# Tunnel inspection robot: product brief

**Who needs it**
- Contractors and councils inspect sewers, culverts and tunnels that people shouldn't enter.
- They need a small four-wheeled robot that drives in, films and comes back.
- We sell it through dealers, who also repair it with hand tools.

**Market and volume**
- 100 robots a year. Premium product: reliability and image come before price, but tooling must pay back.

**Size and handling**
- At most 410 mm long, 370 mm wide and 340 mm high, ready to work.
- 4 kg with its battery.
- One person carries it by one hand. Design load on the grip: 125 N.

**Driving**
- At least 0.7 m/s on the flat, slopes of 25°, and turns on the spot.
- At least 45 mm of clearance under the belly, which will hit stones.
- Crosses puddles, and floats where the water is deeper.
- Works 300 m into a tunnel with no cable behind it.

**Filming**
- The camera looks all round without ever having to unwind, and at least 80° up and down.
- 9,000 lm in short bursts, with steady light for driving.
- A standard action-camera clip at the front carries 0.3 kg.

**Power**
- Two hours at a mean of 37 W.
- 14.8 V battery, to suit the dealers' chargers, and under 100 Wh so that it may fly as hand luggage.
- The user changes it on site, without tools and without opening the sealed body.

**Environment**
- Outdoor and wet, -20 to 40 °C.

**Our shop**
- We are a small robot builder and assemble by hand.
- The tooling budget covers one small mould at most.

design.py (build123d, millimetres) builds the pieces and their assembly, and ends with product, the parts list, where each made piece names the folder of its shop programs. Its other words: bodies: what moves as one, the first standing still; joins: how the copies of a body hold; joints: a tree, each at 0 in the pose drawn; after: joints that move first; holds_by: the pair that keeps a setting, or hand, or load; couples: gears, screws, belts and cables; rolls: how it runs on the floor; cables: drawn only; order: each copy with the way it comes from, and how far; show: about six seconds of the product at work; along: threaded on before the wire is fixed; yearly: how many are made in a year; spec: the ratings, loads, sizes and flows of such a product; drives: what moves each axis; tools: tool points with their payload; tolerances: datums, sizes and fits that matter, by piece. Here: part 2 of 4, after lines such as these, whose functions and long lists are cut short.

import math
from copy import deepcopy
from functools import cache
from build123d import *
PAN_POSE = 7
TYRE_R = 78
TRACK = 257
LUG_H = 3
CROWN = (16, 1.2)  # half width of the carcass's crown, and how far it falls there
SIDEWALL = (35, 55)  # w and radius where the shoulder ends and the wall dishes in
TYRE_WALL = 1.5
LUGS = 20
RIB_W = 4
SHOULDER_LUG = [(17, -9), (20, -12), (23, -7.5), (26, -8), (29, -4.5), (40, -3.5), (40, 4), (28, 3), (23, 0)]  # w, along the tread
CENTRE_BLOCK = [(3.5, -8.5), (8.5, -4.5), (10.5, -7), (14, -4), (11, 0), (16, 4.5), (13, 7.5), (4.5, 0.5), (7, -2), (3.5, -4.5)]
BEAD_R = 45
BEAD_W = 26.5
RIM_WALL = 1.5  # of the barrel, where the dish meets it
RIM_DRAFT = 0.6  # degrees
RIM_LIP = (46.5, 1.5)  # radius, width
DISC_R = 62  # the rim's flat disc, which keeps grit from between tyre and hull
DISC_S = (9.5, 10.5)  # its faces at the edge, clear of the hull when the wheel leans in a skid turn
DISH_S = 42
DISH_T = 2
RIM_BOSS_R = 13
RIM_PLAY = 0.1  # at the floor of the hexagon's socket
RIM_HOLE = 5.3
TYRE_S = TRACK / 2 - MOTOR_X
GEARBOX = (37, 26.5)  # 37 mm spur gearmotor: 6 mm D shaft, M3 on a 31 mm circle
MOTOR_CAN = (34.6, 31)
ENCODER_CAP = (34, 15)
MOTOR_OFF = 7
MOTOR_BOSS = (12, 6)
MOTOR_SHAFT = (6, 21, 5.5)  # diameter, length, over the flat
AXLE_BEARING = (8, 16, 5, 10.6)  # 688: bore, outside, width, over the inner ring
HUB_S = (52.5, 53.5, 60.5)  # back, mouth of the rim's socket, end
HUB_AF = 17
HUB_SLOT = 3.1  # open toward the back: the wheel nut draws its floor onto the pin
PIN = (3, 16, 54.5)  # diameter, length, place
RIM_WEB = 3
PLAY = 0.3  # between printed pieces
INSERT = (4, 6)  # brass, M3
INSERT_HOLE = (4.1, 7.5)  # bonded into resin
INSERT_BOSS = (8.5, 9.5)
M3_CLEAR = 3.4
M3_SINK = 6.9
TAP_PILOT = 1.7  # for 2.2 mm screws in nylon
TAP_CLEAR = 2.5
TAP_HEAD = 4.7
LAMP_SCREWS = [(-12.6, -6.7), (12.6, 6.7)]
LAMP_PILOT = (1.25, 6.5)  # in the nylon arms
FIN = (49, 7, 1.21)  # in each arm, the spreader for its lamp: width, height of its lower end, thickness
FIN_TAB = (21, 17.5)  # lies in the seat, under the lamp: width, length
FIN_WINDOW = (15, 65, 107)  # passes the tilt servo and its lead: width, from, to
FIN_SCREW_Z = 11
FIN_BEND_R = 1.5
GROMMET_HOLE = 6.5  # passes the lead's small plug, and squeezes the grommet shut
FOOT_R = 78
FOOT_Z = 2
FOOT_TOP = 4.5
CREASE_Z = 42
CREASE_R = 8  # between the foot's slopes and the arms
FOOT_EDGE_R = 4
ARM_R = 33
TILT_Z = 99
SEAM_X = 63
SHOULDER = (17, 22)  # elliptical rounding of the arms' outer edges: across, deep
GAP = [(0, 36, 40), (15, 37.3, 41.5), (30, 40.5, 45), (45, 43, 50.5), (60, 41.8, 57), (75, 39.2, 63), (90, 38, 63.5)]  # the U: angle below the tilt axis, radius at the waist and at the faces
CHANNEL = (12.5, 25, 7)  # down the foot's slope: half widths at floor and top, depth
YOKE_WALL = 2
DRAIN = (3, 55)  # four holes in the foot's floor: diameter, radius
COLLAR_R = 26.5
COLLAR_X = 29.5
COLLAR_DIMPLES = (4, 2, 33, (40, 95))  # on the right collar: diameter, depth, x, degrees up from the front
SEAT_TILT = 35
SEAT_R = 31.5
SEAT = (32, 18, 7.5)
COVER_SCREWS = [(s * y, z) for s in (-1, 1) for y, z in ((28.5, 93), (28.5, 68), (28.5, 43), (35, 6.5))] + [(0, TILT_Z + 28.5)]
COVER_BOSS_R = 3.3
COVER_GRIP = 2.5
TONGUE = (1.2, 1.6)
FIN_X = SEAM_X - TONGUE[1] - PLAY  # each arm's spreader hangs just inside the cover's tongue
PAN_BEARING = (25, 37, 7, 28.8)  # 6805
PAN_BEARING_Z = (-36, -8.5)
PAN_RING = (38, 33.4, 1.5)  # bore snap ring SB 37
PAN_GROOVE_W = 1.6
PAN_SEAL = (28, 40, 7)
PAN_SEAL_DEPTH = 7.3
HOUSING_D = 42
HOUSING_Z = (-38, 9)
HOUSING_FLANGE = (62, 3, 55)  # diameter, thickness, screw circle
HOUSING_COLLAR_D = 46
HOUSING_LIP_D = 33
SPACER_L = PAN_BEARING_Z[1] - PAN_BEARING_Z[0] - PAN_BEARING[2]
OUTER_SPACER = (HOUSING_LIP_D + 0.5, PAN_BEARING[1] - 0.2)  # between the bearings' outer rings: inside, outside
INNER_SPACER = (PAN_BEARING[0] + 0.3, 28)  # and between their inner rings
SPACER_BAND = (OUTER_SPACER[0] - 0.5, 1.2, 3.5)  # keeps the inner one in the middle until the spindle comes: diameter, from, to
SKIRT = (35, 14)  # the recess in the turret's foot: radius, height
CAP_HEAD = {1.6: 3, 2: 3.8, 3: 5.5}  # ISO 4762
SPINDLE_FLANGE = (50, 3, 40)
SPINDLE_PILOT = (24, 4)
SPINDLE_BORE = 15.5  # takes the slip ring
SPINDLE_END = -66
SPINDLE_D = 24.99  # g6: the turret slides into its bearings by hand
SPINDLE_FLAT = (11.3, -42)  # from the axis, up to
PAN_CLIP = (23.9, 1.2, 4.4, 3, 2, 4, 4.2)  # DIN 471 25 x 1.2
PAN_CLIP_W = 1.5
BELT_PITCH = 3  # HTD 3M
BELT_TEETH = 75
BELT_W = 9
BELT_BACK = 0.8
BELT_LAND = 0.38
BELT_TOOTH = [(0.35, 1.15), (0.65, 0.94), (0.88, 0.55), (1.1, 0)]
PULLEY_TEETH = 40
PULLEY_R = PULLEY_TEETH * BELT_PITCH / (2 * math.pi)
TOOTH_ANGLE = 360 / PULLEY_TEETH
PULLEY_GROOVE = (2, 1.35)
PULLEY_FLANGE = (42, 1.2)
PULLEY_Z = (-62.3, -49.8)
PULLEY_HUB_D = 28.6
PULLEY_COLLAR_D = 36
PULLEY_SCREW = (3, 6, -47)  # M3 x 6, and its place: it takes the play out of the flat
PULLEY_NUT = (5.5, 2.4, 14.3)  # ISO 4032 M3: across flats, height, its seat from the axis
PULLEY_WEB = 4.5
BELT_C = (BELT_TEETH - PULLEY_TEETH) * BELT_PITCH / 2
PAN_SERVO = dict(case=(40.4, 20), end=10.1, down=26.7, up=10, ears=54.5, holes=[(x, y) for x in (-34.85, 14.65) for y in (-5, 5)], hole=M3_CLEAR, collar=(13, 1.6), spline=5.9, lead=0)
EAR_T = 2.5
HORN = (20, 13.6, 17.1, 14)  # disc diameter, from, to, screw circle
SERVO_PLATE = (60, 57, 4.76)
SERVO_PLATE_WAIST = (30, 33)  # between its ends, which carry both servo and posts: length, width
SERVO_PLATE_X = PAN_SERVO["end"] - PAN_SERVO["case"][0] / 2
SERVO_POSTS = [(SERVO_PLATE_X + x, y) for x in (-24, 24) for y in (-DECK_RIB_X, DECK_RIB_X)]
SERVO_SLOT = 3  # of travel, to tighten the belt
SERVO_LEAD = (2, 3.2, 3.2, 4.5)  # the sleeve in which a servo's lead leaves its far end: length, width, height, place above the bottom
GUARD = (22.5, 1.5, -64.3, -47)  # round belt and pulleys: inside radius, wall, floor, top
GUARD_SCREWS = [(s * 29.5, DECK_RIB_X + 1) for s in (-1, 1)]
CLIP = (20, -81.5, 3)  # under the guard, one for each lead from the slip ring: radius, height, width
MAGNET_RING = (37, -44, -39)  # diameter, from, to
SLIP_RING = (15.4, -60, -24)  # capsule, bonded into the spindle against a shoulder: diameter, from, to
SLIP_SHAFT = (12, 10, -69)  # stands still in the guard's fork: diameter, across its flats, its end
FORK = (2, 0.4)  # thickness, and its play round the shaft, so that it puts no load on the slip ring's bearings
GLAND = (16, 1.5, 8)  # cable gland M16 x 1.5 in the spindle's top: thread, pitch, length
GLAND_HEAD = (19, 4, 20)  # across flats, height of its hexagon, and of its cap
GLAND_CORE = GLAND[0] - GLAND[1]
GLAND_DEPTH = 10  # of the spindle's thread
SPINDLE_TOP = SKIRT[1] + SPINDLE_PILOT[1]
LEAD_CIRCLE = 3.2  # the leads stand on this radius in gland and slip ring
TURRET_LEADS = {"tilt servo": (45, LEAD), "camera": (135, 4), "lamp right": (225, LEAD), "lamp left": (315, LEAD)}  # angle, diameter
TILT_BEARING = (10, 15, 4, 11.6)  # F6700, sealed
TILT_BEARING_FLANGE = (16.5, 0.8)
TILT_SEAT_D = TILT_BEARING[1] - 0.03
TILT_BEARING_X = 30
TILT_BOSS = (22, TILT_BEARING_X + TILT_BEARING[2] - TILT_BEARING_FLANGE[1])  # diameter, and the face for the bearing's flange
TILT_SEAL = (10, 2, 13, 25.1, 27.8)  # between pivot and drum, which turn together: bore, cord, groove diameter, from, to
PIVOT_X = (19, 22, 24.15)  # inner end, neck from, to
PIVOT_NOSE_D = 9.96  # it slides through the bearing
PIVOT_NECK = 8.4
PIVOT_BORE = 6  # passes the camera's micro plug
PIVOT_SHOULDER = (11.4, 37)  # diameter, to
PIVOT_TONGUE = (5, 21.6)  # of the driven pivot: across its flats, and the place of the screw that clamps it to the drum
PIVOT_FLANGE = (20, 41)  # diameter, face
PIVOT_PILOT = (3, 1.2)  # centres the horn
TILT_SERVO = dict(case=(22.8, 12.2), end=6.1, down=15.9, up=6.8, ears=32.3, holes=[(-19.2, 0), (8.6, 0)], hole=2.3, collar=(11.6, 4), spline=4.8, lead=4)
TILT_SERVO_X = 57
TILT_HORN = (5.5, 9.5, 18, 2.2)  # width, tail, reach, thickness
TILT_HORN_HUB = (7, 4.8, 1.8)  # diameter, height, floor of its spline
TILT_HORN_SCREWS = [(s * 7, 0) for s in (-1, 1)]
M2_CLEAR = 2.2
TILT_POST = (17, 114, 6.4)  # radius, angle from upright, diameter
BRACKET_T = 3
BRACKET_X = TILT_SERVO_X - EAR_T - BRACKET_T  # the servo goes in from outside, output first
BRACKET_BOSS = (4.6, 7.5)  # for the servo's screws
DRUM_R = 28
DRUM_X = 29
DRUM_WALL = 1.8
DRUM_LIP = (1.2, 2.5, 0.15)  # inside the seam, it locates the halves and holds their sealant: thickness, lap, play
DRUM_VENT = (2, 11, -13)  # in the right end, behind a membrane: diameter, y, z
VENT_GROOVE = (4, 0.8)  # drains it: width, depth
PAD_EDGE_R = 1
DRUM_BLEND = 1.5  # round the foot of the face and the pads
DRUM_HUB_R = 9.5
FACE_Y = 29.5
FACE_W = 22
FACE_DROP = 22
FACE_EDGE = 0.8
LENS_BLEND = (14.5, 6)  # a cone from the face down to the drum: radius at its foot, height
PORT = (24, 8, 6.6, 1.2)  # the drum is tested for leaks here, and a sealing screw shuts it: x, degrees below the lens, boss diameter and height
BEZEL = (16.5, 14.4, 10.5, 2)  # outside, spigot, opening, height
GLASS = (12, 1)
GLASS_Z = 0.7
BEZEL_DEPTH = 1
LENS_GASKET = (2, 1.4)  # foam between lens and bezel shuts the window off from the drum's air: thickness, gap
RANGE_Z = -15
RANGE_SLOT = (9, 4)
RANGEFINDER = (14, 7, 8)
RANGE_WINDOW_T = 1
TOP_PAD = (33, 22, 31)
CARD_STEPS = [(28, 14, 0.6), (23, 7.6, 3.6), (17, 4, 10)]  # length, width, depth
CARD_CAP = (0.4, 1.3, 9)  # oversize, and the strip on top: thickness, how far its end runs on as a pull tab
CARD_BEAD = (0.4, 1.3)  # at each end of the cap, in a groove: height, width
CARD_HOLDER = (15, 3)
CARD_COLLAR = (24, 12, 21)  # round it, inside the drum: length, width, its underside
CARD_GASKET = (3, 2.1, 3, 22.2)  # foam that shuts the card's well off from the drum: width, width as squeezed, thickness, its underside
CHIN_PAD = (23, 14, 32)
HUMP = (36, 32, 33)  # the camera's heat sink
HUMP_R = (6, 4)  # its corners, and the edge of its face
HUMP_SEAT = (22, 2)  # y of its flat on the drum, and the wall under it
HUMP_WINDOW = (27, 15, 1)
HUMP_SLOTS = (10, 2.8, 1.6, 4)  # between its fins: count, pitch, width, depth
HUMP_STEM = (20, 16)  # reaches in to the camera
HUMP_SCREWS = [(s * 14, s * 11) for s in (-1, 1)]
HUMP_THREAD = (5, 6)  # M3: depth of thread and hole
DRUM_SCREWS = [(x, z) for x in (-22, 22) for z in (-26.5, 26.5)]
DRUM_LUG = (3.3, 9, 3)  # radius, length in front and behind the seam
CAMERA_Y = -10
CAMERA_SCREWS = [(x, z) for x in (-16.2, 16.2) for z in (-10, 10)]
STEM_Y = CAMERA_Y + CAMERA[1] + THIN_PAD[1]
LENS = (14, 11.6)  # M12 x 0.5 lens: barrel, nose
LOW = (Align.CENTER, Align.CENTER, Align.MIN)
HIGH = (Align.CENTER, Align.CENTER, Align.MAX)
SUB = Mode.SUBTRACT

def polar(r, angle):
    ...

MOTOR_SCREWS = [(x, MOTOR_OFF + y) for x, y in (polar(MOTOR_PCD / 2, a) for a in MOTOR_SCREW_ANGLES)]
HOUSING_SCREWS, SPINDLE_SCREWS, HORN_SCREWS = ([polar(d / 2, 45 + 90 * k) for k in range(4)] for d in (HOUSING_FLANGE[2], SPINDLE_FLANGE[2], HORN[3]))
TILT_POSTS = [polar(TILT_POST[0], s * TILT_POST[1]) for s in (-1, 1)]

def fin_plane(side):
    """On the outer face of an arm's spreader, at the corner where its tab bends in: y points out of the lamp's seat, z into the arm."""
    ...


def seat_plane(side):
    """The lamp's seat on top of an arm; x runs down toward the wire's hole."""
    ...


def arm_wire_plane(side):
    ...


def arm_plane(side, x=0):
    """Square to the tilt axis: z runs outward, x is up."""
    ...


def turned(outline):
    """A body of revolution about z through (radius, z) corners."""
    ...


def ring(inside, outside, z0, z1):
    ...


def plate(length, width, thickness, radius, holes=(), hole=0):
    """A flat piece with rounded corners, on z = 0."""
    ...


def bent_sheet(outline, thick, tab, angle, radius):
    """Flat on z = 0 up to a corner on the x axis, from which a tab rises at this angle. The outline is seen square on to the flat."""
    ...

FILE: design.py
def make_hex_hub():
    back, _, end = HUB_S
    with BuildPart() as hub:
        with BuildSketch(Plane.XY.offset(back)):
            RegularPolygon(HUB_AF / 2, 6, major_radius=False)
        extrude(amount=end - back)
        add(turned([(HUB_AF / 2 + 0.3, end), (HUB_AF / 2 + 2.3, end), (HUB_AF / 2 + 2.3, end - 2)]), mode=SUB)  # lead-in
        Hole(AXLE_BEARING[0] / 2, end + 1)
        chamfer([e for e in hub.edges().filter_by(GeomType.CIRCLE) if e.radius < HUB_AF / 4], 0.4)
        with Locations((0, 0, PIN[2] + PIN[0] / 2)):
            Box(HUB_SLOT, 2 * HUB_AF, end, align=HIGH, mode=SUB)
    return hub.part


def rim_bore(s):
    """The barrel's inside radius, which opens from the dish toward both ends."""
    return BEAD_R - RIM_WALL + abs(s - DISH_S) * math.tan(math.radians(RIM_DRAFT))


def make_rim():
    """A deep dish with a socket for the hub's hexagon, bead seats for a model-truck tyre of 90, and the grit disc, in one moulding."""
    (lip, lip_w), (back, front) = RIM_LIP, DISC_S
    near, far, face, root = TYRE_S - BEAD_W, TYRE_S + BEAD_W, HUB_S[2] + RIM_WEB, front + 0.5
    with BuildPart() as rim:
        with BuildSketch(Plane.XZ) as section:
            with BuildLine():  # dish, barrel, grit disc, the two bead seats and the outer lip
                Polyline((0, HUB_S[1]), (RIM_BOSS_R, HUB_S[1]), (rim_bore(DISH_S), DISH_S), (rim_bore(back), back), (DISC_R, back), (DISC_R, front), (BEAD_R, root),
                         (BEAD_R, near - 2), (lip, near - 1.2), (lip, near - 0.2), (BEAD_R, near), (BEAD_R, far), (lip, far + 0.2), (lip, far + lip_w), (rim_bore(far + lip_w), far + lip_w),
                         (rim_bore(DISH_S + DISH_T), DISH_S + DISH_T), (RIM_BOSS_R + 0.5, HUB_S[1] + DISH_T), (0, HUB_S[1] + DISH_T), close=True)
            make_face()
            fillet([v for v in section.vertices() if 0 < v.X < BEAD_R + 0.01 and not near - 3 < v.Y < near + 1 and abs(v.Y - far) > 0.5], RIM_WALL / 2)
        revolve(axis=Axis.Z)
        with BuildSketch(Plane.XY.offset(face)) as boss:  # the boss follows the socket's six sides
            RegularPolygon(HUB_AF / 2 + RIM_PLAY + DISH_T, 6, major_radius=False)
            fillet(boss.vertices(), DISH_T)
        extrude(amount=HUB_S[1] + 1 - face, taper=-RIM_DRAFT)
        fillet([e for e in rim.edges(Select.NEW) if abs(e.center().Z - HUB_S[1] - DISH_T) < 0.01], RIM_WALL / 2)
        with BuildSketch(Plane.XY.offset(HUB_S[2])):
            RegularPolygon(HUB_AF / 2 + RIM_PLAY, 6, major_radius=False)
        extrude(amount=HUB_S[1] - HUB_S[2], taper=-RIM_DRAFT, mode=SUB)
        Hole(RIM_HOLE / 2, face + 1)
    return rim.part


def tyre_section(grow):
    """The outline of the tyre's carcass, grown outward by so much: x is the radius, y runs along the axle."""
    top = TYRE_R - LUG_H + grow
    with BuildSketch() as section:
        with BuildLine():
            for s in (-1, 1):
                crown = Line((top, 0), (top - CROWN[1], s * CROWN[0]))
                shoulder = TangentArc(crown @ 1, (SIDEWALL[1], s * (SIDEWALL[0] + grow)), tangent=crown % 1)
                dish = TangentArc(shoulder @ 1, (RIM_LIP[0] + 0.5 - grow, s * (BEAD_W + min(2 * grow, 0) / 3)), tangent=shoulder % 1)
                bead = s * (BEAD_W + min(3 * grow, 0))
                Polyline([dish @ 1] + [((dish @ 1).X, bead)] * (grow < 0) + [(BEAD_R - 10, bead), (BEAD_R - 10, 0)])
        make_face()
    return section.sketch


def tyre_ring(grow):
    with BuildPart() as body:
        revolve(Plane.XZ * tyre_section(grow), Axis.Z)
    return body.part


def make_tyre():
    """Model-truck tyre about z: a hollow carcass with a centre rib, zigzag blocks and swept shoulder lugs."""
    blocks = []
    for s in (-1, 1):
        with BuildPart() as pair:
            with BuildSketch(Plane(origin=(SIDEWALL[1] + 4, 0, 0), x_dir=(0, 0, 1), z_dir=(1, 0, 0))):
                for outline in (SHOULDER_LUG, CENTRE_BLOCK):
                    with BuildLine():
                        Polyline([(s * w, t) for w, t in outline], close=True)
                    make_face()
            extrude(amount=TYRE_R, dir=(1, 0, 0))
            add(Rot(Z=180) * tyre_ring(LUG_H), mode=Mode.INTERSECT)
            add(Rot(Z=180) * tyre_ring(-TYRE_WALL / 2), mode=SUB)
        blocks += [deepcopy(block).rotate(Axis.Z, (k + s / 4) * 360 / LUGS) for k in range(LUGS) for block in pair.solids()]
    with BuildPart() as tyre:
        with BuildSketch(Plane.XZ):
            add(tyre_section(0))
            with Locations((TYRE_R - LUG_H / 2 - 0.5, 0)):
                Rectangle(LUG_H + 1, RIB_W)
            add(tyre_section(-TYRE_WALL), mode=SUB)
            Rectangle(2 * BEAD_R + 0.1, TRACK, mode=SUB)
        revolve(axis=Axis.Z)
        add(blocks)
    return tyre.part


def make_tyre_foam():
    with BuildPart() as foam:
        add(tyre_ring(-TYRE_WALL))
        Cylinder(BEAD_R + 0.05, TRACK, mode=SUB)
    return foam.part


# ======== Pan joint

def housing_outlines():
    """(radius, z) of the pan housing, outside and inside, each from the top down."""
    (low, top), (flange, thick, _) = HOUSING_Z, HOUSING_FLANGE
    body, collar, seal, bore, lip = HOUSING_D / 2, HOUSING_COLLAR_D / 2, PAN_SEAL[1] / 2, PAN_BEARING[1] / 2, HOUSING_LIP_D / 2
    step = top - PAN_SEAL_DEPTH
    outside = [(collar - 0.5, top), (collar, top - 0.5), (collar, thick), (flange / 2 - 0.5, thick), (flange / 2, thick - 0.5), (flange / 2, 0), (body, 0), (body, low + 1), (body - 0.5, low)]
    inside = [(seal + 0.4, top), (seal, top - 1), (seal, step), (bore + 0.4, step), (bore, step - 0.4), (bore, PAN_BEARING_Z[0]), (lip, PAN_BEARING_Z[0]), (lip, low)]
    return outside, inside


def make_pan_housing():
    outside, inside = housing_outlines()
    with BuildPart() as housing:
        add(turned(outside + inside[::-1]))
        with Locations((0, 0, PAN_BEARING_Z[1] + PAN_BEARING[2])):
            Cylinder(PAN_RING[0] / 2, PAN_GROOVE_W, align=LOW, mode=SUB)
        with Locations(HOUSING_SCREWS):
            Hole(M3_CLEAR / 2, 5)
    return housing.part


def spacer_tube(inside, outside, length):
    with BuildPart() as spacer:
        Cylinder(outside / 2, length, align=LOW)
        chamfer(spacer.edges().group_by(Axis.Z)[-1], 0.3)
        Hole(inside / 2)
    return spacer.part


def make_pan_spacer():
    return spacer_tube(*OUTER_SPACER, SPACER_L)


def spindle_spacer_outline():
    """(radius, z) of its outside, from the top down."""
    body, (band, low, top) = INNER_SPACER[1] / 2, SPACER_BAND
    return [(body - 0.2, SPACER_L), (body, SPACER_L - 0.2), (body, top), (band / 2, top), (band / 2, low), (body, 0)]


def make_spindle_spacer():
    bore = INNER_SPACER[0] / 2
    return turned(spindle_spacer_outline() + [(bore, 0), (bore, SPACER_L - 0.4), (bore + 0.4, SPACER_L)])


def spindle_outlines():
    """(radius, z) of the spindle: from its lower end up to the flange, and from its top down to the flange."""
    journal, track, flange, pilot = SPINDLE_D / 2, PAN_SEAL[0] / 2, SPINDLE_FLANGE[0] / 2, SPINDLE_PILOT[0] / 2
    shoulder, under, top = PAN_BEARING_Z[1] + PAN_BEARING[2], SKIRT[1] - SPINDLE_FLANGE[1], SPINDLE_TOP
    below = [(journal - 0.5, SPINDLE_END), (journal, SPINDLE_END + 0.8), (journal, shoulder), (track - 0.5, shoulder), (track, shoulder + 1.4), (track, under), (flange, under)]
    above = [(pilot - 0.5, top), (pilot, top - 0.5), (pilot, SKIRT[1]), (flange, SKIRT[1])]
    return below, above


def make_pan_spindle():
    below, above = spindle_outlines()
    bore, core, top, seat = SPINDLE_BORE / 2, GLAND_CORE / 2, SPINDLE_TOP, SLIP_RING[2]
    with BuildPart() as spindle:
        add(turned(below + above[::-1] + [(core, top), (core, seat), (bore, seat), (bore, SPINDLE_END + 0.8), (bore + 0.8, SPINDLE_END)]))
        with Locations((0, 0, top)):
            Hole(GLAND[0] / 2, GLAND_DEPTH)  # M16 x 1.5
        add(ring(PAN_CLIP[0], PAN_SEAL[0], PULLEY_Z[0] - PAN_CLIP_W, PULLEY_Z[0]), mode=SUB)
        with Locations((0, SPINDLE_FLAT[0], SPINDLE_FLAT[1])):
            Box(20, 5, 30, align=(Align.CENTER, Align.MIN, Align.MAX), mode=SUB)
        with Locations(Plane(origin=(0, 0, below[-1][1]), x_dir=(1, 0, 0), z_dir=(0, 0, -1))), Locations(SPINDLE_SCREWS):
            CounterSinkHole(M3_CLEAR / 2, M3_SINK / 2, depth=5, counter_sink_angle=90)
    return spindle.part


def pulley_body():
    """HTD 3M teeth between two flanges."""
    tip, (wide, deep), (flange, thick) = PULLEY_R - BELT_LAND, PULLEY_GROOVE, PULLEY_FLANGE
    with BuildPart() as pulley:
        with BuildSketch(Plane.XY.offset(PULLEY_Z[0])):
            Circle(tip)
            with PolarLocations(tip - deep + 1.5, PULLEY_TEETH):
                SlotOverall(3, wide, mode=SUB)
        extrude(amount=PULLEY_Z[1] - PULLEY_Z[0])
        with Locations((0, 0, PULLEY_Z[0]), (0, 0, PULLEY_Z[1] - thick)):
            Cylinder(flange / 2, thick, align=LOW)
    return pulley.part


def make_spindle_pulley():
    with BuildPart() as pulley:
        add(pulley_body())
        with Locations((0, 0, PULLEY_Z[1])):
            Cylinder(PULLEY_HUB_D / 2, PAN_BEARING_Z[0] - PULLEY_Z[1], align=LOW)  # bears on the lower bearing's inner ring
            Cylinder(PULLEY_COLLAR_D / 2, MAGNET_RING[1] - PULLEY_Z[1], align=LOW)
        with BuildPart(mode=SUB):  # the bore with its flat
            Cylinder(PAN_BEARING[0] / 2 + 0.15, -SPINDLE_END, align=HIGH)
            with Locations((0, SPINDLE_FLAT[0] + 0.15, SPINDLE_FLAT[1] - 1)):
                Box(20, 5, 30, align=(Align.CENTER, Align.MIN, Align.MAX), mode=SUB)
        with Locations(Pos(Z=PULLEY_SCREW[2]) * Rot(X=-90)):
            Cylinder(M3_CLEAR / 2, PULLEY_COLLAR_D, align=LOW, mode=SUB)
        with BuildSketch(Plane.XZ.offset(-PULLEY_NUT[2])):  # the nut's pocket, open to the bore
            with Locations((0, PULLEY_SCREW[2])):
                RegularPolygon(PULLEY_NUT[0] / 2 + 0.2, 6, major_radius=False)
        extrude(amount=PULLEY_NUT[1] + 1, mode=SUB)
    return pulley.part


def make_servo_pulley():
    with BuildPart() as pulley:
        add(pulley_body())
        with Locations((0, 0, PULLEY_Z[1] - PULLEY_WEB)):
            Cylinder(PULLEY_R - 5, 20, align=HIGH, mode=SUB)
        with Locations((0, 0, PULLEY_Z[1])):
            Hole(2.9, 10)  # centres on the horn's screw head
            with Locations(HORN_SCREWS):
                Hole(M3_CLEAR / 2, 10)
    return pulley.part

def servo_plate_outline():
    """About the servo's output, without its tapped holes."""
    with BuildSketch() as flat:
        with Locations((SERVO_PLATE_X, 0)):
            RectangleRounded(*SERVO_PLATE[:2], 4)
            RectangleRounded(PAN_SERVO["case"][0] + 0.8, PAN_SERVO["case"][1] + 0.8, 1, mode=SUB)
            with GridLocations(0, 2 * SERVO_PLATE_WAIST[1], 1, 2):
                RectangleRounded(*SERVO_PLATE_WAIST, 4, mode=SUB)
        with Locations(SERVO_POSTS):
            SlotCenterToCenter(SERVO_SLOT, M3_CLEAR, mode=SUB)
    return flat.sketch


def make_servo_plate():
    with BuildPart() as flat:
        extrude(servo_plate_outline(), amount=SERVO_PLATE[2])
        with Locations(PAN_SERVO["holes"]):
            Hole(1.5)  # M3
    return flat.part


def slip_shaft_outline(grow):
    with BuildSketch() as shaft:
        Circle(SLIP_SHAFT[0] / 2 + grow)
        Rectangle(SLIP_SHAFT[1] + 2 * grow, 2 * SLIP_SHAFT[0], mode=Mode.INTERSECT)
    return shaft.sketch


def make_belt_guard():
    """A tub round belt and pulleys. Under the spindle's end a fork holds the slip ring's shaft, and a clip takes each lead."""
    (inside, wall, floor, top), (circle, level, wide), (thick, play) = GUARD, CLIP, FORK
    with BuildPart() as guard:
        with BuildSketch(Plane.XY.offset(top)):
            with Locations((0, BELT_C / 2)):
                SlotCenterToCenter(BELT_C, 2 * (inside + wall), rotation=90)
        extrude(amount=floor - wall - top)
        with BuildSketch(Plane.XY.offset(top)):
            with Locations((0, GUARD_SCREWS[0][1])):
                SlotCenterToCenter(2 * GUARD_SCREWS[1][0], INSERT_BOSS[0])
            with Locations(GUARD_SCREWS):
                Circle(M3_CLEAR / 2, mode=SUB)
        extrude(amount=-BRACKET_T)
        with BuildSketch(Plane.XY.offset(top)):
            with Locations((0, BELT_C / 2)):
                SlotCenterToCenter(BELT_C, 2 * inside, rotation=90)
        extrude(amount=floor - top, mode=SUB)
        with Locations((0, 0, floor)):
            Cylinder(SPINDLE_D / 2 + 2 * PLAY + wall, floor - SLIP_SHAFT[2], align=HIGH)
        with Locations((0, 0, SLIP_SHAFT[2] + thick)):
            Cylinder(SPINDLE_D / 2 + 2 * PLAY, 10, align=LOW, mode=SUB)
        with BuildSketch(Plane.XY.offset(SLIP_SHAFT[2])):
            add(slip_shaft_outline(play))
        extrude(amount=thick, mode=SUB)
        for angle, d in TURRET_LEADS.values():
            with BuildSketch(Plane((*polar(circle, angle), level), x_dir=(*polar(1, angle + 90), 0), z_dir=(*polar(1, angle), 0))):
                with Locations((0, floor - wall - level)):
                    Rectangle(d + 2 * wall, floor - wall - level + d / 2 + 1, align=(Align.CENTER, Align.MAX))
                Circle(d / 2 + 0.1, mode=SUB)
                Rectangle(0.8 * d, 4 * d, mode=SUB)  # its mouth, and a slit that lets its jaws spring
            extrude(amount=wide / 2, both=True)
    return guard.part


# ======== Yoke

def gap_section(waist, face, inset):
    """One side of the gap between the arms, in x (radius) and y: a waist that flares toward the front and back faces."""
    waist, half, flare = waist + inset, ARM_R - inset, face - waist
    deep, reach = min(flare * 1.2, half - 2), ARM_R + 1 + inset  # past the faces, where the gap cuts the foot's channels
    with BuildSketch() as section:
        with BuildLine():
            for s in (-1, 1):
                Bezier((waist, s * (half - deep)), (waist, s * (half - 0.45 * deep)), (waist + 0.45 * flare, s * (half - 0.08 * deep)), (waist + 1.1 * flare, s * (half + 0.1)))
                Polyline((waist + 1.1 * flare, s * (half + 0.1)), (waist + 1.1 * flare, s * reach), (5, s * reach))
            Line((waist, deep - half), (waist, half - deep))
            Line((5, -reach), (5, reach))
        make_face()
    return section.face()


@cache
def yoke_body(inset):
    """The turret's outer form with its side covers, or the room inside it."""
    half, run, rise = ARM_R - inset, FOOT_R - ARM_R, CREASE_Z - FOOT_TOP
    on_slope = lambda y: (y, FOOT_TOP + ((FOOT_R - abs(y)) * rise - inset * math.hypot(run, rise)) / run)
    with BuildPart() as foot:
        with BuildSketch(Plane.YZ):
            Polygon(on_slope(-FOOT_R - 2), (-FOOT_R - 2, -10), (FOOT_R + 2, -10), on_slope(FOOT_R + 2), on_slope(half - 8), on_slope(8 - half), align=None)
        extrude(amount=FOOT_R + 2, both=True)
        for s in (-1, 1):  # the channel down each slope
            with BuildSketch(Plane.XZ.offset(s * (half - 9))):
                floor, top, deep = CHANNEL
                z, lean = on_slope(half - 9)[1], (top - floor) / deep
                Polygon((-floor, z - deep), (floor, z - deep), (top + lean, z + 1), (-top - lean, z + 1), align=None)
            extrude(amount=90, dir=(0, -s * run, -rise), mode=SUB)
        if not inset:
            Cylinder(FOOT_R + 1, FOOT_TOP, align=LOW)
    with BuildSketch(Plane.XY.offset(TILT_Z)) as plan:
        Rectangle(2 * SEAM_X, 2 * half)
        for s in (-1, 1):
            with Locations((s * SEAM_X, 0)):
                Rectangle(2 * (SHOULDER[0] - inset), 2 * (ARM_R - SHOULDER[1]))
            with Locations([(s * SEAM_X, y * (ARM_R - SHOULDER[1])) for y in (-1, 1)]):
                Ellipse(SHOULDER[0] - inset, SHOULDER[1] - inset)
    tilt_axis = Axis((0, 0, TILT_Z), (1, 0, 0))
    back_half = lambda face: face.split(Plane.XZ, Keep.BOTTOM)
    rows = GAP + [(180 - a, waist, face) for a, waist, face in GAP[-2::-1]]
    with BuildPart() as body:
        extrude(plan.sketch, amount=-TILT_Z)
        revolve(back_half(plan.sketch.face()), tilt_axis, 180)
        add(foot.part)
        with Locations((0, 0, FOOT_Z + inset)):
            Cylinder(FOOT_R - inset, 2 * TILT_Z, align=LOW, mode=Mode.INTERSECT)
        loft([Pos(Z=TILT_Z) * Rot(Y=a) * gap_section(waist, face, inset) for a, waist, face in rows], mode=SUB)
        for turn in (0, 180):
            revolve(back_half(Pos(Z=TILT_Z) * Rot(Z=turn) * gap_section(*GAP[0][1:], inset)), tilt_axis, 180, mode=SUB)
        with Locations((0, 0, TILT_Z + 15)):
            Box(14, 3 * ARM_R, 44, mode=SUB)
        if not inset:
            fillet([e for e in body.edges() if -0.1 < e.center().Z - CREASE_Z < 2 and -0.1 < ARM_R - abs(e.center().Y) < 4 and abs(e.center().X) > CHANNEL[1] + 5], CREASE_R)
            fillet([e for e in body.edges().filter_by(GeomType.ELLIPSE) if e.length > run and e.center().Z < CREASE_Z], FOOT_EDGE_R)
    return body.part


def seam_plane(side):
    """Where a side cover meets the yoke: z runs outward, y is up."""
    return Plane((side * SEAM_X, 0, 0), x_dir=(0, side, 0), z_dir=(side, 0, 0))


def make_yoke():
    seats = [seat_plane(s) for s in (-1, 1)]
    with BuildPart() as yoke:
        add(yoke_body(0))
        add(yoke_body(YOKE_WALL), mode=SUB)
        Box(2 * SEAM_X, 3 * FOOT_R, 3 * TILT_Z, mode=Mode.INTERSECT)
        with Locations([arm_plane(s, COLLAR_X) for s in (-1, 1)]):  # collars with the tilt bearings' bosses
            Cylinder(COLLAR_R, GAP[0][1] + YOKE_WALL - COLLAR_X - 0.5, align=LOW)
            with Locations((0, 0, YOKE_WALL)):
                Cylinder(COLLAR_R - 2 * YOKE_WALL, 10, align=LOW, mode=SUB)
            Cylinder(TILT_BOSS[0] / 2, TILT_BOSS[1] - COLLAR_X, align=LOW)
            Cylinder(TILT_SEAT_D / 2, 10, align=LOW, mode=SUB)
        with Locations([Pos(-COLLAR_DIMPLES[2], 0, TILT_Z) * Rot(X=90 - angle) * Pos(Z=COLLAR_R) for angle in COLLAR_DIMPLES[3]]):
            Cylinder(COLLAR_DIMPLES[0] / 2, COLLAR_DIMPLES[1], align=HIGH, mode=SUB)
        with Locations([arm_plane(s, TILT_BOSS[1]) for s in (-1, 1)]):
            Cone(TILT_SEAT_D / 2, TILT_SEAT_D / 2 + 0.3, 0.3, align=HIGH, mode=SUB)
        with Locations(arm_plane(1, BRACKET_X)), Locations(TILT_POSTS):  # they carry the servo, and stop its horn
            Cylinder(TILT_POST[2] / 2, BRACKET_X - COLLAR_X - 1, align=HIGH)
            Cylinder(TAP_PILOT / 2, 8, align=HIGH, mode=SUB)
        with Locations(seats):
            Box(*SEAT, align=HIGH)
            Box(*SEAT, align=LOW, mode=SUB)
            with Locations(LAMP_SCREWS):
                Cylinder(LAMP_PILOT[0] / 2, LAMP_PILOT[1], align=HIGH, mode=SUB)
        with Locations([arm_wire_plane(s) for s in (-1, 1)]):
            Cylinder(GROMMET_HOLE / 2, YOKE_WALL + 1, align=HIGH, mode=SUB)
        with Locations([seam_plane(s) for s in (-1, 1)]), Locations(COVER_SCREWS):
            Cylinder(COVER_BOSS_R, 8.6, align=HIGH)
            Cylinder(TAP_PILOT / 2, 7.6, align=HIGH, mode=SUB)
        with Locations((0, 0, FOOT_Z)):  # the recess that shelters the pan seal
            Cylinder(SKIRT[0] + YOKE_WALL, SKIRT[1] + 3 - FOOT_Z, align=LOW)
            Cylinder(SKIRT[0], SKIRT[1] - FOOT_Z, align=LOW, mode=SUB)
            with PolarLocations(DRAIN[1], 4, 45):
                Cylinder(DRAIN[0] / 2, YOKE_WALL + 1, align=LOW, mode=SUB)
        for s in (-1, 1):  # each lamp's spreader: the bed of its tab, the notch for its bend, and the post for its screw
            with BuildSketch(Plane(fin_plane(s).origin, x_dir=fin_plane(s).z_dir, z_dir=-fin_plane(s).x_dir)):
                bed, bend, seam = FIN[2] + 0.1, FIN[2] + FIN_BEND_R, FIN_X - SEAM_X - 1
                Polygon((seam, -SEAT[2]), (bed, -SEAT[2]), (bed, -bend), (bend, -bed), (FIN_TAB[1] + PLAY, -bed), (FIN_TAB[1] + PLAY, SEAT[2]), (seam, SEAT[2]), align=None)
            extrude(amount=FIN_TAB[0] / 2 + PLAY, both=True, mode=SUB)
            with Locations(seam_plane(s).offset(FIN_X - FIN[2] - SEAM_X)), Locations((0, FIN_SCREW_Z)):
                with Locations((0, COVER_BOSS_R)):
                    Box(2 * COVER_BOSS_R, FIN_SCREW_Z + COVER_BOSS_R - FOOT_Z - 1, 8, align=(Align.CENTER, Align.MAX, Align.MAX))
                Cylinder(TAP_PILOT / 2, 7, align=HIGH, mode=SUB)
        with Locations((0, 0, SKIRT[1])):
            Cylinder(SPINDLE_PILOT[0] / 2 + 0.1, 5, align=LOW, mode=SUB)
            with Locations(SPINDLE_SCREWS):
                Cylinder(INSERT_BOSS[0] / 2, INSERT_BOSS[1], align=LOW)
                Cylinder(INSERT[0] / 2, INSERT_HOLE[1] + 0.5, align=LOW, mode=SUB)
    return yoke.part


def cover_mouth(inset):
    """The opening in the yoke's end, made smaller by so much."""
    return seam_plane(1).to_local_coords(yoke_body(YOKE_WALL + inset).split(seam_plane(1)).faces().sort_by(Axis.X)[0])


def make_side_cover():
    """Drawn on the turret's +x side; the other is the same, turned round."""
    seam = seam_plane(1)
    with BuildPart() as room:
        add(yoke_body(YOKE_WALL))
        split(bisect_by=seam.offset(TONGUE[0]))  # leaves a flange for the tongue to stand on
        with BuildSketch(seam.offset(TONGUE[0])):
            add(cover_mouth(PLAY + TONGUE[0]))
        extrude(amount=-TONGUE[0] - TONGUE[1])
        with Locations(seam), Locations(COVER_SCREWS):
            Cylinder(COVER_BOSS_R + 0.6, 40, mode=SUB)
    with BuildPart() as cover:
        add(yoke_body(0))
        split(bisect_by=seam)
        with BuildSketch(seam):
            add(cover_mouth(PLAY))
        extrude(amount=-TONGUE[1])
        add(room.part, mode=SUB)
        with Locations(seam), Locations(COVER_SCREWS):
            Cylinder(COVER_BOSS_R + 1.2, 10, align=HIGH, mode=SUB)
            Cylinder(TAP_CLEAR / 2, 20, align=LOW, mode=SUB)
            with Locations((0, 0, COVER_GRIP)):
                Cylinder(TAP_HEAD / 2, 20, align=LOW, mode=SUB)
    return cover.part


def fin_outline(reach):
    """The left arm's spreader seen square on, with its tab reaching so far past the corner."""
    (width, low, _), (window, bottom, top) = FIN, FIN_WINDOW
    with BuildSketch() as flat:
        with Locations((0, reach)):
            Rectangle(FIN_TAB[0], reach + SEAT_R, align=(Align.CENTER, Align.MAX))
        with Locations(Pos(0, -SEAT_R) * Rot(Z=-SEAT_TILT)):  # on the tilt axis; x runs down the arm
            Circle(width / 2)
            with Locations(((TILT_Z - low) / 2, 0)):
                RectangleRounded(TILT_Z - low, width, 4)
            Rectangle(width, width, align=(Align.MIN, Align.CENTER))
            with Locations((TILT_Z - (bottom + top) / 2, 0)):
                RectangleRounded(top - bottom, window, 1.5, mode=SUB)
            with Locations((TILT_Z - FIN_SCREW_Z, 0)):
                Circle(TAP_CLEAR / 2 + PLAY, mode=SUB)
    return flat.sketch


def make_left_arm_spreader():
    """Its tab lies under the lamp; the rest hangs inside the arm and warms all of its shell."""
    return bent_sheet(fin_outline(FIN_TAB[1]), FIN[2], FIN_TAB[1], 90, FIN_BEND_R)


def make_right_arm_spreader():
    with BuildPart() as fin:
        add(make_left_arm_spreader())
        mirror(about=Plane.YZ, mode=Mode.REPLACE)
    return fin.part


# ======== Tilt joint and camera drum

def pivot_outline():
    """(radius, x) of either pivot, from the end in the drum to the bearing's shoulder."""
    nose, journal, seat = PIVOT_NOSE_D / 2, TILT_BEARING[0] / 2, TILT_BEARING_X + TILT_BEARING[2]
    return [(nose - 0.4, PIVOT_X[0]), (nose, PIVOT_X[0] + 1), (nose, TILT_BEARING_X - 1), (journal, TILT_BEARING_X - 0.5), (journal, seat), (PIVOT_SHOULDER[0] / 2, seat), (PIVOT_SHOULDER[0] / 2, PIVOT_SHOULDER[1])]


def make_tilt_pivot():
    """The idle one, along z. The drum closes round its neck with end play."""
    bore = PIVOT_BORE / 2
    with BuildPart() as pivot:
        add(turned(pivot_outline() + [(bore, PIVOT_SHOULDER[1]), (bore, PIVOT_X[0])]))
        add(ring(PIVOT_NECK, PIVOT_FLANGE[0], *PIVOT_X[1:]), mode=SUB)
    return pivot.part


def pilot_outline():
    """(radius, x) of the driven pivot, from its outer end to the flange's rim."""
    (pilot, high), (flange, face) = PIVOT_PILOT, PIVOT_FLANGE
    return [(pilot / 2 - 0.3, face + high), (pilot / 2, face + high - 0.3), (pilot / 2, face), (flange / 2, face)]


def make_drive_pivot():
    """Solid, along z. One screw clamps its tongue to the drum, and two clamp the servo's horn to its flange."""
    (tongue, screw), flange = PIVOT_TONGUE, PIVOT_FLANGE[0]
    with BuildPart() as pivot:
        add(turned([(0, PIVOT_X[0])] + pivot_outline() + [(flange / 2, PIVOT_SHOULDER[1])] + pilot_outline()[::-1] + [(0, PIVOT_FLANGE[1] + PIVOT_PILOT[1])]))
        with Locations([(0, s * (tongue + flange) / 2, PIVOT_X[2]) for s in (-1, 1)]):
            Box(flange, flange, 10, align=HIGH, mode=SUB)
        with Locations(Pos(Z=screw) * Rot(X=90)):
            Hole(TAP_CLEAR / 2)
        with Locations([(x, y, PIVOT_FLANGE[1]) for x, y in TILT_HORN_SCREWS]):
            Hole(1, 5)  # M2
    return pivot.part


def make_tilt_bracket():
    """About the servo's output; x runs up the arm."""
    (length, width), middle = TILT_SERVO["case"], TILT_SERVO["end"] - TILT_SERVO["case"][0] / 2
    with BuildPart() as bracket:
        with BuildSketch():
            with Locations((middle, 0)):
                RectangleRounded(TILT_SERVO["ears"] + 3, width + 7, 3)
            with Locations((TILT_POSTS[0][0], 0)):
                SlotCenterToCenter(2 * TILT_POSTS[1][1], 9, rotation=90)
            with Locations((middle, 0)):
                Rectangle(length + PLAY, width + PLAY, mode=SUB)
            with Locations(TILT_POSTS):
                Circle(TAP_CLEAR / 2, mode=SUB)
        extrude(amount=BRACKET_T)
        with Locations([(x, y, BRACKET_T) for x, y in TILT_SERVO["holes"]]):
            Cylinder(BRACKET_BOSS[0] / 2, BRACKET_BOSS[1], align=HIGH)
            Hole(TAP_PILOT / 2)
    return bracket.part


def port_plane():
    """On the face of the drum's port; z points out."""
    c, s = polar(1, PORT[1])
    return Plane((PORT[0], -c * (DRUM_R + PORT[3]), -s * (DRUM_R + PORT[3])), x_dir=(1, 0, 0), z_dir=(0, -c, -s))


def hump_plane(y):
    """Square to the lens's axis: z points to the rear, and y down."""
    return Plane((0, y, 0), x_dir=(1, 0, 0), z_dir=(0, 1, 0))


@cache
def drum_shell():
    """Both halves of the drum in one."""
    along_x, ends = Rot(Y=90), [Plane((0, 0, 0), x_dir=(0, 0, 1), z_dir=(s, 0, 0)) for s in (-1, 1)]
    bore, groove, (low, top) = TILT_BEARING[0] / 2 + 0.1, TILT_SEAL[2] / 2, TILT_SEAL[3:]
    with BuildPart() as shell:
        with Locations(along_x):
            Cylinder(DRUM_R, 2 * DRUM_X)
        chamfer(shell.edges().filter_by(GeomType.CIRCLE), 0.8)
        with BuildSketch(Plane.XZ) as jaw:  # the keyhole face round lens and rangefinder
            RectangleRounded(FACE_W - 1, FACE_DROP, 2.5, align=(Align.CENTER, Align.MAX))
        extrude(amount=FACE_Y + DRUM_BLEND)
        fillet(shell.edges(Select.NEW), DRUM_BLEND)
        for size, align in ((TOP_PAD, LOW), (CHIN_PAD, HIGH)):
            pad = Box(*size, align=align, mode=Mode.PRIVATE)
            add(pad.fillet(PAD_EDGE_R, pad.edges()))
            fillet(shell.edges(Select.NEW), DRUM_BLEND)
        split(bisect_by=Plane.XZ.offset(FACE_Y - FACE_EDGE), keep=Keep.BOTTOM)
        with BuildSketch(Plane.XZ):
            add(jaw.sketch)
            Circle(FACE_W / 2)
        face = extrude(amount=FACE_Y, mode=Mode.PRIVATE)
        add(face.chamfer(FACE_EDGE, None, face.edges().group_by(Axis.Y)[0]))
        with Locations(Plane.XZ.offset(FACE_Y - 0.4)):
            Cone(LENS_BLEND[0], FACE_W / 2 - 0.2, LENS_BLEND[1], align=HIGH)
        with Locations(Plane.XZ.offset(-DRUM_LUG[2])), Locations(DRUM_SCREWS):
            Cylinder(DRUM_LUG[0], DRUM_LUG[1] + DRUM_LUG[2], align=LOW)
        with BuildPart(mode=SUB):
            with Locations(along_x):
                Cylinder(DRUM_R - DRUM_WALL, 2 * (DRUM_X - DRUM_WALL))
            with Locations((0, HUMP_SEAT[0] - HUMP_SEAT[1], 0)):
                Box(HUMP[0] + 2 * DRUM_WALL, DRUM_R, 2 * DRUM_R, align=(Align.CENTER, Align.MIN, Align.CENTER), mode=SUB)
            with Locations(port_plane()):
                Cylinder(PORT[2] / 2, 8, align=HIGH, mode=SUB)
            with Locations([end.offset(PIVOT_X[0]) for end in ends]):
                Cylinder(DRUM_HUB_R, 10, align=LOW, mode=SUB)
            with Locations(Plane.XZ.offset(-DRUM_LUG[2] - 15)), Locations(DRUM_SCREWS):
                Cylinder(DRUM_LUG[0] + 0.3, DRUM_LUG[1] + DRUM_LUG[2] + 15, align=LOW, mode=SUB)
            with Locations(Plane.XZ.offset(-CAMERA_Y)), Locations(CAMERA_SCREWS):
                Cylinder(2.6, 20, align=LOW, mode=SUB)
            with Locations((0, 0, CARD_COLLAR[2])):
                Box(*CARD_COLLAR[:2], DRUM_R, align=LOW, mode=SUB)
        driven, idle = ends[1], ends[0]
        with Locations(driven, idle):
            add(turned([(0, PIVOT_X[2] - PLAY), (bore, PIVOT_X[2] - PLAY), (bore, low), (groove, low), (groove, top), (bore, top), (bore, DRUM_X), (0, DRUM_X)]), mode=SUB)
        with Locations(idle.offset(PIVOT_X[0])):
            Cylinder(bore, PIVOT_X[1] - PIVOT_X[0] + PLAY, align=LOW, mode=SUB)
            Cylinder(PIVOT_NECK / 2 + 0.1, 10, align=LOW, mode=SUB)
        with Locations((PIVOT_X[0], -PIVOT_TONGUE[0] / 2, 0)):  # the tongue lies on the floor of this pocket
            Box(PIVOT_X[2] - PIVOT_X[0] - PLAY, PIVOT_TONGUE[0] + 2.5, 2 * bore, align=(Align.MIN, Align.MIN, Align.CENTER), mode=SUB)
        for length, width, depth in CARD_STEPS:
            with Locations((0, 0, TOP_PAD[2])):
                Box(length, width, depth, align=HIGH, mode=SUB)
        with Locations((0, 0, TOP_PAD[2] - CARD_STEPS[1][2])):
            Box(CARD_STEPS[1][0] + 4 * CARD_BEAD[0], CARD_STEPS[1][1], CARD_BEAD[1], align=LOW, mode=SUB)
        with Locations((0, 0, CARD_GASKET[3])):
            Box(*[side + 2 * CARD_GASKET[1] for side in CARD_HOLDER], CARD_GASKET[2], align=LOW, mode=SUB)
    return shell.part


def drum_lip():
    """It stands on the back half, and runs inside the front half's wall from boss to boss."""
    (thick, lap, play), along_x = DRUM_LIP, Rot(Y=90)
    radius, half = DRUM_R - DRUM_WALL, DRUM_X - DRUM_WALL
    with BuildPart() as lip:
        with Locations(along_x):
            Cylinder(radius + 0.5, 2 * half + 1)
        split(bisect_by=Plane.XZ, keep=Keep.BOTTOM)
        with Locations(along_x):
            Cylinder(radius - play, 2 * (half - play))
            Cylinder(radius - play - thick, 2 * (half - play - thick), mode=SUB)
        Box(2 * DRUM_X, 4 * lap, 2 * (DRUM_HUB_R + play), mode=SUB)
        Box(2 * DRUM_X, 2 * lap, 2 * DRUM_R, mode=Mode.INTERSECT)
        with Locations(Plane.XZ), Locations(DRUM_SCREWS):
            Box(2 * (DRUM_LUG[0] + PLAY + play) + 4, 2 * (DRUM_LUG[0] + PLAY + play), 4 * lap, mode=SUB)
        Box(CARD_COLLAR[0] + 2 * play, 4 * lap, DRUM_R, align=LOW, mode=SUB)
    return lip.part


def make_drum_front():
    with BuildPart() as half:
        add(drum_shell())
        split(bisect_by=Plane.XZ)
        with Locations(Plane.XZ.offset(FACE_Y)):
            Cylinder(BEZEL[1] / 2 + 0.1, 6, align=HIGH, mode=SUB)
            with Locations((0, RANGE_Z, -DRUM_WALL)):
                Box(RANGEFINDER[0] + PLAY, RANGEFINDER[1] + PLAY, 15, align=HIGH, mode=SUB)
        with BuildSketch(Plane.XZ.offset(FACE_Y)):
            with Locations((0, RANGE_Z)):
                SlotOverall(*RANGE_SLOT)
        extrude(amount=-DRUM_WALL, mode=SUB)
        with Locations(Plane.XZ), Locations(DRUM_SCREWS):
            Cylinder(TAP_PILOT / 2, 7.5, align=LOW, mode=SUB)
        with Locations(Plane.XZ.offset(-CAMERA_Y)), Locations(CAMERA_SCREWS):
            Cylinder(TAP_PILOT / 2, 6, align=LOW, mode=SUB)
        with Locations(Plane.XZ.offset(PIVOT_TONGUE[0] / 2)), Locations((PIVOT_TONGUE[1], 0)):
            Cylinder(TAP_PILOT / 2, 5.5, align=LOW, mode=SUB)
        with Locations(port_plane()):
            Cylinder(PORT[2] / 2, PORT[3] + 1, align=HIGH)
            CounterBoreHole(TAP_PILOT / 2, TAP_HEAD / 2, PORT[3], 9)
    return half.part


def make_drum_back():
    with BuildPart() as half:
        add(drum_shell())
        split(bisect_by=Plane.XZ, keep=Keep.BOTTOM)
        add(drum_lip())
        with Locations(Pos(-DRUM_X, *DRUM_VENT[1:]) * Rot(Y=90)):
            Cylinder(DRUM_VENT[0] / 2, DRUM_WALL, align=LOW, mode=SUB)
            with Locations((-DRUM_VENT[0], 0)):
                Box(DRUM_R, *VENT_GROOVE, align=(Align.MIN, Align.CENTER, Align.MIN), mode=SUB)
        with Locations(Plane.XZ), Locations(DRUM_SCREWS):
            Cylinder(TAP_CLEAR / 2, 10, align=HIGH, mode=SUB)
            with Locations((0, 0, -DRUM_LUG[2])):
                Cylinder(TAP_HEAD / 2, 20, align=HIGH, mode=SUB)
        with BuildSketch(hump_plane(HUMP_SEAT[0])):  # the heat sink's seat
            RectangleRounded(HUMP[0] + 2 * PLAY, HUMP[2] + 2 * PLAY, HUMP_R[0] + PLAY)
        extrude(amount=DRUM_R, mode=SUB)
        with BuildSketch(hump_plane(HUMP_SEAT[0])):
            RectangleRounded(HUMP_STEM[0] + 2 * PLAY, HUMP_STEM[1] + 2 * PLAY, 2)
            with Locations(HUMP_SCREWS):
                Circle(M3_CLEAR / 2)
        extrude(amount=-HUMP_SEAT[1], mode=SUB)
    return half.part


def make_heat_sink():
    """The hump on the drum's back; z runs along the lens's axis, to the rear."""
    (count, pitch, wide, deep), (width, face, high), seat = HUMP_SLOTS, HUMP, HUMP_SEAT[0]
    with BuildPart() as sink:
        with BuildSketch(Plane.XY.offset(seat)):
            RectangleRounded(width, high, HUMP_R[0])
        extrude(amount=face - seat)
        fillet(sink.edges().group_by(Axis.Z)[-1], HUMP_R[1])
        with BuildSketch(Plane.XY.offset(seat)):
            RectangleRounded(*HUMP_STEM, 2)
        extrude(amount=STEM_Y - seat)
        with BuildSketch(Plane.XY.offset(face)):
            RectangleRounded(*HUMP_WINDOW[:2], 1)
        extrude(amount=-HUMP_WINDOW[2], mode=SUB)
        with BuildSketch(Plane.XY.offset(face)):
            with GridLocations(pitch, 0, count, 1):
                SlotOverall(HUMP_WINDOW[1] - 1, wide, rotation=90)
        extrude(amount=-deep, mode=SUB)
        with Locations([(x, y, seat) for x, y in HUMP_SCREWS]):
            Cylinder(1.5, HUMP_THREAD[0], align=LOW, mode=SUB)
            Cylinder(1.25, HUMP_THREAD[1], align=LOW, mode=SUB)
    return sink.part


def make_lens_bezel():
    """Its flange sits on z = 0; the glass lies in it from behind. Its mouth flares to clear the lens's 110 degrees."""
    outside, spigot, opening, high = BEZEL
    return turned([(spigot / 2, -BEZEL_DEPTH), (spigot / 2, 0), (outside / 2, 0), (outside / 2, high - 0.4), (outside / 2 - 0.4, high), (opening / 2 + 2, high), (opening / 2, high - 1),
                   (opening / 2, GLASS_Z), (GLASS[0] / 2 + 0.2, GLASS_Z), (GLASS[0] / 2 + 0.2, -BEZEL_DEPTH)])


def make_lens_gasket():
    with BuildPart() as gasket:
        with BuildSketch():
            Circle(BEZEL[1] / 2)
            Circle(LENS[1] / 2 - 0.2, mode=SUB)  # it grips the lens's nose
        extrude(amount=LENS_GASKET[0])
    return gasket.part


def make_card_gasket():
    with BuildPart() as gasket:
        with BuildSketch():
            RectangleRounded(*[side + 2 * CARD_GASKET[0] for side in CARD_HOLDER], 1)
            Rectangle(*CARD_HOLDER, mode=SUB)
        extrude(amount=CARD_GASKET[2])
    return gasket.part


def make_card_cap():
    """Cut as a side view: a plug with a bead at each end, and a strip over it that ends in a pull tab."""
    (length, width, deep), (over, thick, tab), (bead, wide) = CARD_STEPS[1], CARD_CAP, CARD_BEAD
    half = (length + over) / 2
    end = [(half - bead, -deep), (half + bead, 2 * bead - deep), (half + bead, wide - deep), (half, wide - deep)]
    with BuildPart() as cap:
        with BuildSketch():
            Polygon(end + [(half, 0), (half + tab, 0), (half + tab, thick), (-half, thick)] + [(-x, y) for x, y in end[::-1]], align=None)
        extrude(amount=width + over)
    return cap.part


def make_rangefinder_window():
    return plate(*RANGEFINDER[:2], RANGE_WINDOW_T, 0.5)


# ======== Bought parts

@cache
def button_screw(length):
    """ISO 7380 M3."""
    with BuildPart() as screw:
        add(turned([(0, -length), (1.15, -length), (1.5, 0.36 - length), (1.5, 0), (2.85, 0), (2.85, 0.25), (2.5, 0.8), (1.3, 1.65), (0, 1.65)]))
        with BuildSketch(Plane.XY.offset(1.65)):
            RegularPolygon(1, 6, major_radius=False)
        extrude(amount=-1.1, mode=SUB)
    return screw.part


@cache
def sunk_screw(length):
    """ISO 10642 M3."""
    with BuildPart() as screw:
        add(turned([(0, -length), (1.2, -length), (1.5, 0.3 - length), (1.5, -1.86), (3.36, 0), (0, 0)]))
        with BuildSketch():
            RegularPolygon(1, 6, major_radius=False)
        extrude(amount=-1.1, mode=SUB)
    return screw.part


@cache
def tapping_screw(d, length):
    """Pan head, for plastics."""
    head, high = 0.95 * d, 0.83 * d
    with BuildPart() as screw:
        add(turned([(0, -length), (0.1 * d, -length), (d / 2, 0.8 * d - length), (d / 2, 0), (head, 0), (head, 0.55 * high), (0.65 * head, high), (0, high)]))
        with Locations([Pos(Z=high) * Rot(Z=a) for a in (0, 90)]):
            Box(d, d / 4, high / 2, align=HIGH, mode=SUB)
    return screw.part


@cache
def cap_screw(d, length):
    """ISO 4762."""
    head = CAP_HEAD[d] / 2
    with BuildPart() as screw:
        add(turned([(0, -length), (0.38 * d, -length), (d / 2, 0.12 * d - length), (d / 2, 0), (head, 0), (head, 0.9 * d), (head - 0.08 * d, d), (0, d)]))
        with BuildSketch(Plane.XY.offset(d)):
            RegularPolygon(1.25 if d == 3 else 0.75, 6, major_radius=False)
        extrude(amount=-0.55 * d, mode=SUB)
    return screw.part


def set_screw(d, length):
    """ISO 4026."""
    with BuildPart() as screw:
        add(turned([(0, -length), (d / 3, -length), (d / 2, d / 6 - length), (d / 2, -0.4), (d / 2 - 0.4, 0), (0, 0)]))
        with BuildSketch():
            RegularPolygon(d / 4, 6, major_radius=False)
        extrude(amount=-d / 2, mode=SUB)
    return screw.part


def hex_nut(bore, across, high):
    with BuildPart() as nut:
        with BuildSketch():
            RegularPolygon(across / 2, 6, major_radius=False)
            Circle(bore / 2, mode=SUB)
        extrude(amount=high)
    return nut.part


def make_wheel_nut():
    with BuildPart() as nut:
        add(hex_nut(5, 8, 4.7))
        add(turned([(2.5, 4.7), (3.75, 4.7), (3.75, 5.6), (3.2, 6.2), (2.5, 6.2)]))
    return nut.part


def make_spring_pin():
    with BuildPart() as pin:
        add(ring(PIN[0] - 1.2, PIN[0], -PIN[1] / 2, PIN[1] / 2))
        Box(0.4, PIN[0], PIN[1], align=(Align.CENTER, Align.MIN, Align.CENTER), mode=SUB)
    return pin.part


def bearing_rings(bore, outside, width, shoulder):
    """Inner and outer ring of a sealed ball bearing."""
    r, s = outside / 2, shoulder / 2 + 0.2
    return ring(bore, shoulder, 0, width), turned([(s, 0.3), (r - 1.2, 0.3), (r - 1.2, 0), (r, 0), (r, width), (r - 1.2, width), (r - 1.2, width - 0.3), (s, width - 0.3)])


def make_tilt_bearing_outer_ring():
    flange, thick = TILT_BEARING_FLANGE
    with BuildPart() as outer:
        add(bearing_rings(*TILT_BEARING)[1])
        add(ring(TILT_BEARING[1] - 1, flange, TILT_BEARING[2] - thick, TILT_BEARING[2]))
    return outer.part


def snap_ring(groove, inside, thickness):
    with BuildPart() as clip:
        add(ring(inside, groove, 0, thickness))
        Box(inside / 4, groove, thickness, align=(Align.CENTER, Align.MIN, Align.MIN), mode=SUB)
    return clip.part


def circlip(groove, thickness, lug, back, hole, wide, gap):
    inner, across = groove / 2, (gap + wide) / 2
    with BuildPart() as clip:
        with BuildSketch():
            with Locations((0, 0.2 * back)):
                Circle(inner + 0.8 * back)
            with Locations((-across, -0.6 * inner), (across, -0.6 * inner)):
                Rectangle(wide, inner + lug, align=(Align.CENTER, Align.MAX))
            Circle(inner + lug, mode=Mode.INTERSECT)
            Circle(inner, mode=SUB)
            Rectangle(gap, inner + 2 * lug, align=(Align.CENTER, Align.MAX), mode=SUB)
            with Locations([(s * across, -math.sqrt((inner + lug - hole) ** 2 - across**2)) for s in (-1, 1)]):
                Circle(hole / 2, mode=SUB)
        extrude(amount=thickness)
    return clip.part


def lip_seal(shaft, outside, width):
    """Its open side and lip face the wet at +z."""
    r, h = shaft / 2, (outside - shaft) / 2
    outline = [(0.93, 0), (1, 0.1), (1, 0.9), (0.93, 1), (0.76, 1), (0.72, 0.95), (0.72, 0.28), (0.36, 0.28), (0.3, 0.5), (0.42, 0.7), (0.36, 0.95), (0.25, 0.95), (0, 0.72), (0.2, 0.28), (0.22, 0)]
    return turned([(r + a * h, b * width) for a, b in outline])


def o_ring(bore, cord):
    with BuildPart() as seal:
        Torus((bore + cord) / 2, cord / 2)
    return seal.part

def make_gearmotor():
    with BuildPart() as motor:
        z = 0
        for d, length in (GEARBOX, MOTOR_CAN, ENCODER_CAP):
            with Locations((0, MOTOR_OFF, z)):
                Cylinder(d / 2, length, align=HIGH)
            z -= length
        chamfer(motor.edges().group_by(Axis.Z)[0], 1)
        Cylinder(MOTOR_BOSS[0] / 2, MOTOR_BOSS[1], align=LOW)
        Hole(MOTOR_SHAFT[0] / 2 + 0.02, 8)
        with Locations(MOTOR_SCREWS):
            Cylinder(1.5, 4, align=HIGH, mode=SUB)
    return motor.part


def make_gearmotor_shaft():
    d, length, flat = MOTOR_SHAFT
    with BuildPart() as shaft:
        with Locations((0, 0, length)):
            Cylinder(d / 2 - 0.01, length + 7.9, align=HIGH)
        chamfer(shaft.edges().group_by(Axis.Z)[-1], 0.3)
        with Locations((0, flat - d / 2, length)):
            Box(d, d, 12, align=(Align.CENTER, Align.MIN, Align.MAX), mode=SUB)
    return shaft.part


def servo_case(servo):
    """The ears' underside lies on z = 0, the output on the z axis."""
    (length, width), middle = servo["case"], servo["end"] - servo["case"][0] / 2
    with BuildPart() as case:
        with Locations((middle, 0, -servo["down"])):
            add(plate(length, width, servo["down"] + servo["up"], 1))
        with Locations((middle, 0)):
            add(plate(servo["ears"] + 1, width - 1, EAR_T, 1))
        with Locations((0, 0, servo["up"])):
            Cylinder(servo["collar"][0] / 2, servo["collar"][1], align=LOW)
        with Locations((0, 0, 3)):
            Cylinder(servo["spline"] / 2 + 0.03, 20, align=LOW, mode=SUB)
        with Locations(servo["holes"]):
            Hole(servo["hole"] / 2, 5)
        with Locations((servo["end"] - length, servo["lead"], SERVO_LEAD[3] - servo["down"])):
            Box(*SERVO_LEAD[:3], align=(Align.MAX, Align.CENTER, Align.CENTER))
    return case.part


def servo_lead(servo):
    """Where a servo's lead leaves it."""
    return servo["end"] - servo["case"][0] - SERVO_LEAD[0], servo["lead"], SERVO_LEAD[3] - servo["down"]


def make_pan_servo_output():
    """Spline, disc horn and the head of its screw."""
    d, low, high, _ = HORN
    r = PAN_SERVO["spline"] / 2
    with BuildPart() as output:
        add(turned([(0, 3.1), (r, 3.1), (r, low - 1.6), (4.2, low - 1.6), (4.2, low), (d / 2, low), (d / 2, high), (2.75, high), (2.75, high + 2), (0, high + 2)]))
        with Locations(HORN_SCREWS):
            Hole(1.5, high + 1)
    return output.part


def make_tilt_servo_output():
    r, end = TILT_SERVO["spline"] / 2, TILT_SERVO_X - PIVOT_FLANGE[1] - TILT_HORN_HUB[2] - PLAY
    return turned([(0, 3.1), (r, 3.1), (r, end - 0.3), (r - 0.3, end), (0, end)])


def make_tilt_horn():
    """Its face lies on z = 0; the long arm points to +x."""
    (wide, tail, reach, thick), (hub, high, floor) = TILT_HORN, TILT_HORN_HUB
    with BuildPart() as horn:
        with Locations(((reach - tail) / 2, 0)):
            add(plate(reach + tail, wide, thick, 1))
        Cylinder(hub / 2, high, align=LOW)
        with Locations((0, 0, high)):
            CounterBoreHole(PIVOT_PILOT[0] / 2 + 0.03, TILT_SERVO["spline"] / 2 - 0.01, high - floor)
        with Locations(TILT_HORN_SCREWS):
            Hole(M2_CLEAR / 2)
    return horn.part


def belt_point(s, h):
    """The point s along the belt, clockwise from the top of the first pulley, and h outside the pitch line."""
    lap = BELT_TEETH * BELT_PITCH / 2
    if s >= lap:
        x, y = belt_point(s - lap, h)
        return BELT_C - x, -y
    if s < BELT_C:
        return s, PULLEY_R + h
    x, y = polar(PULLEY_R + h, 90 - math.degrees((s - BELT_C) / PULLEY_R))
    return BELT_C + x, y


def make_belt():
    tooth = [(-u, h) for u, h in BELT_TOOTH[::-1]] + BELT_TOOTH
    with BuildPart() as belt:
        with BuildSketch():
            with Locations((BELT_C / 2, 0)):
                SlotCenterToCenter(BELT_C, 2 * (PULLEY_R + BELT_BACK))
            Polygon([belt_point((k + 1 - PAN_POSE / TOOTH_ANGLE) * BELT_PITCH + u, -BELT_LAND - h) for k in range(BELT_TEETH) for u, h in tooth][::-1], align=None, mode=SUB)
        extrude(amount=BELT_W / 2, both=True)
    return belt.part


def make_slip_ring():
    """The capsule, which turns with the spindle; its leads leave it at the top."""
    d, low, top = SLIP_RING
    with BuildPart() as capsule:
        add(turned([(SLIP_SHAFT[0] / 2 + 0.05, low), (d / 2, low), (d / 2, top), (0, top), (0, low + 5), (SLIP_SHAFT[0] / 2 + 0.05, low + 5)]))
    return capsule.part


def make_slip_ring_shaft():
    with BuildPart() as shaft:
        with Locations((0, 0, SPINDLE_END)):
            Cylinder(SLIP_SHAFT[0] / 2, SLIP_RING[1] + 4.9 - SPINDLE_END, align=LOW)
        with BuildSketch(Plane.XY.offset(SPINDLE_END)):
            add(slip_shaft_outline(0))
        extrude(amount=SLIP_SHAFT[2] - SPINDLE_END)
    return shaft.part


def make_cable_gland():
    """Its shoulder, with the O-ring that it is sold with, lies on z = 0; its cap squeezes an insert round the four leads."""
    (thread, _, length), (across, high, top) = GLAND, GLAND_HEAD
    with BuildPart() as gland:
        add(turned([(0, -length), (thread / 2, -length), (thread / 2, top - 6), (across / 2 - 0.2, top - 6), (across / 2 - 0.2, top - 3), (across / 2 - 2.5, top), (0, top)]))
        with BuildSketch(Plane.XY, Plane.XY.offset(2 * high)):
            RegularPolygon(across / 2, 6, major_radius=False)
        extrude(amount=high + 2)
        with Locations((0, 0, top / 2)):
            Cylinder(thread / 2 - 2.2, top, align=HIGH, mode=SUB)
        for angle, d in TURRET_LEADS.values():
            with Locations(polar(LEAD_CIRCLE, angle)):
                Hole(d / 2 + 0.05)
    return gland.part
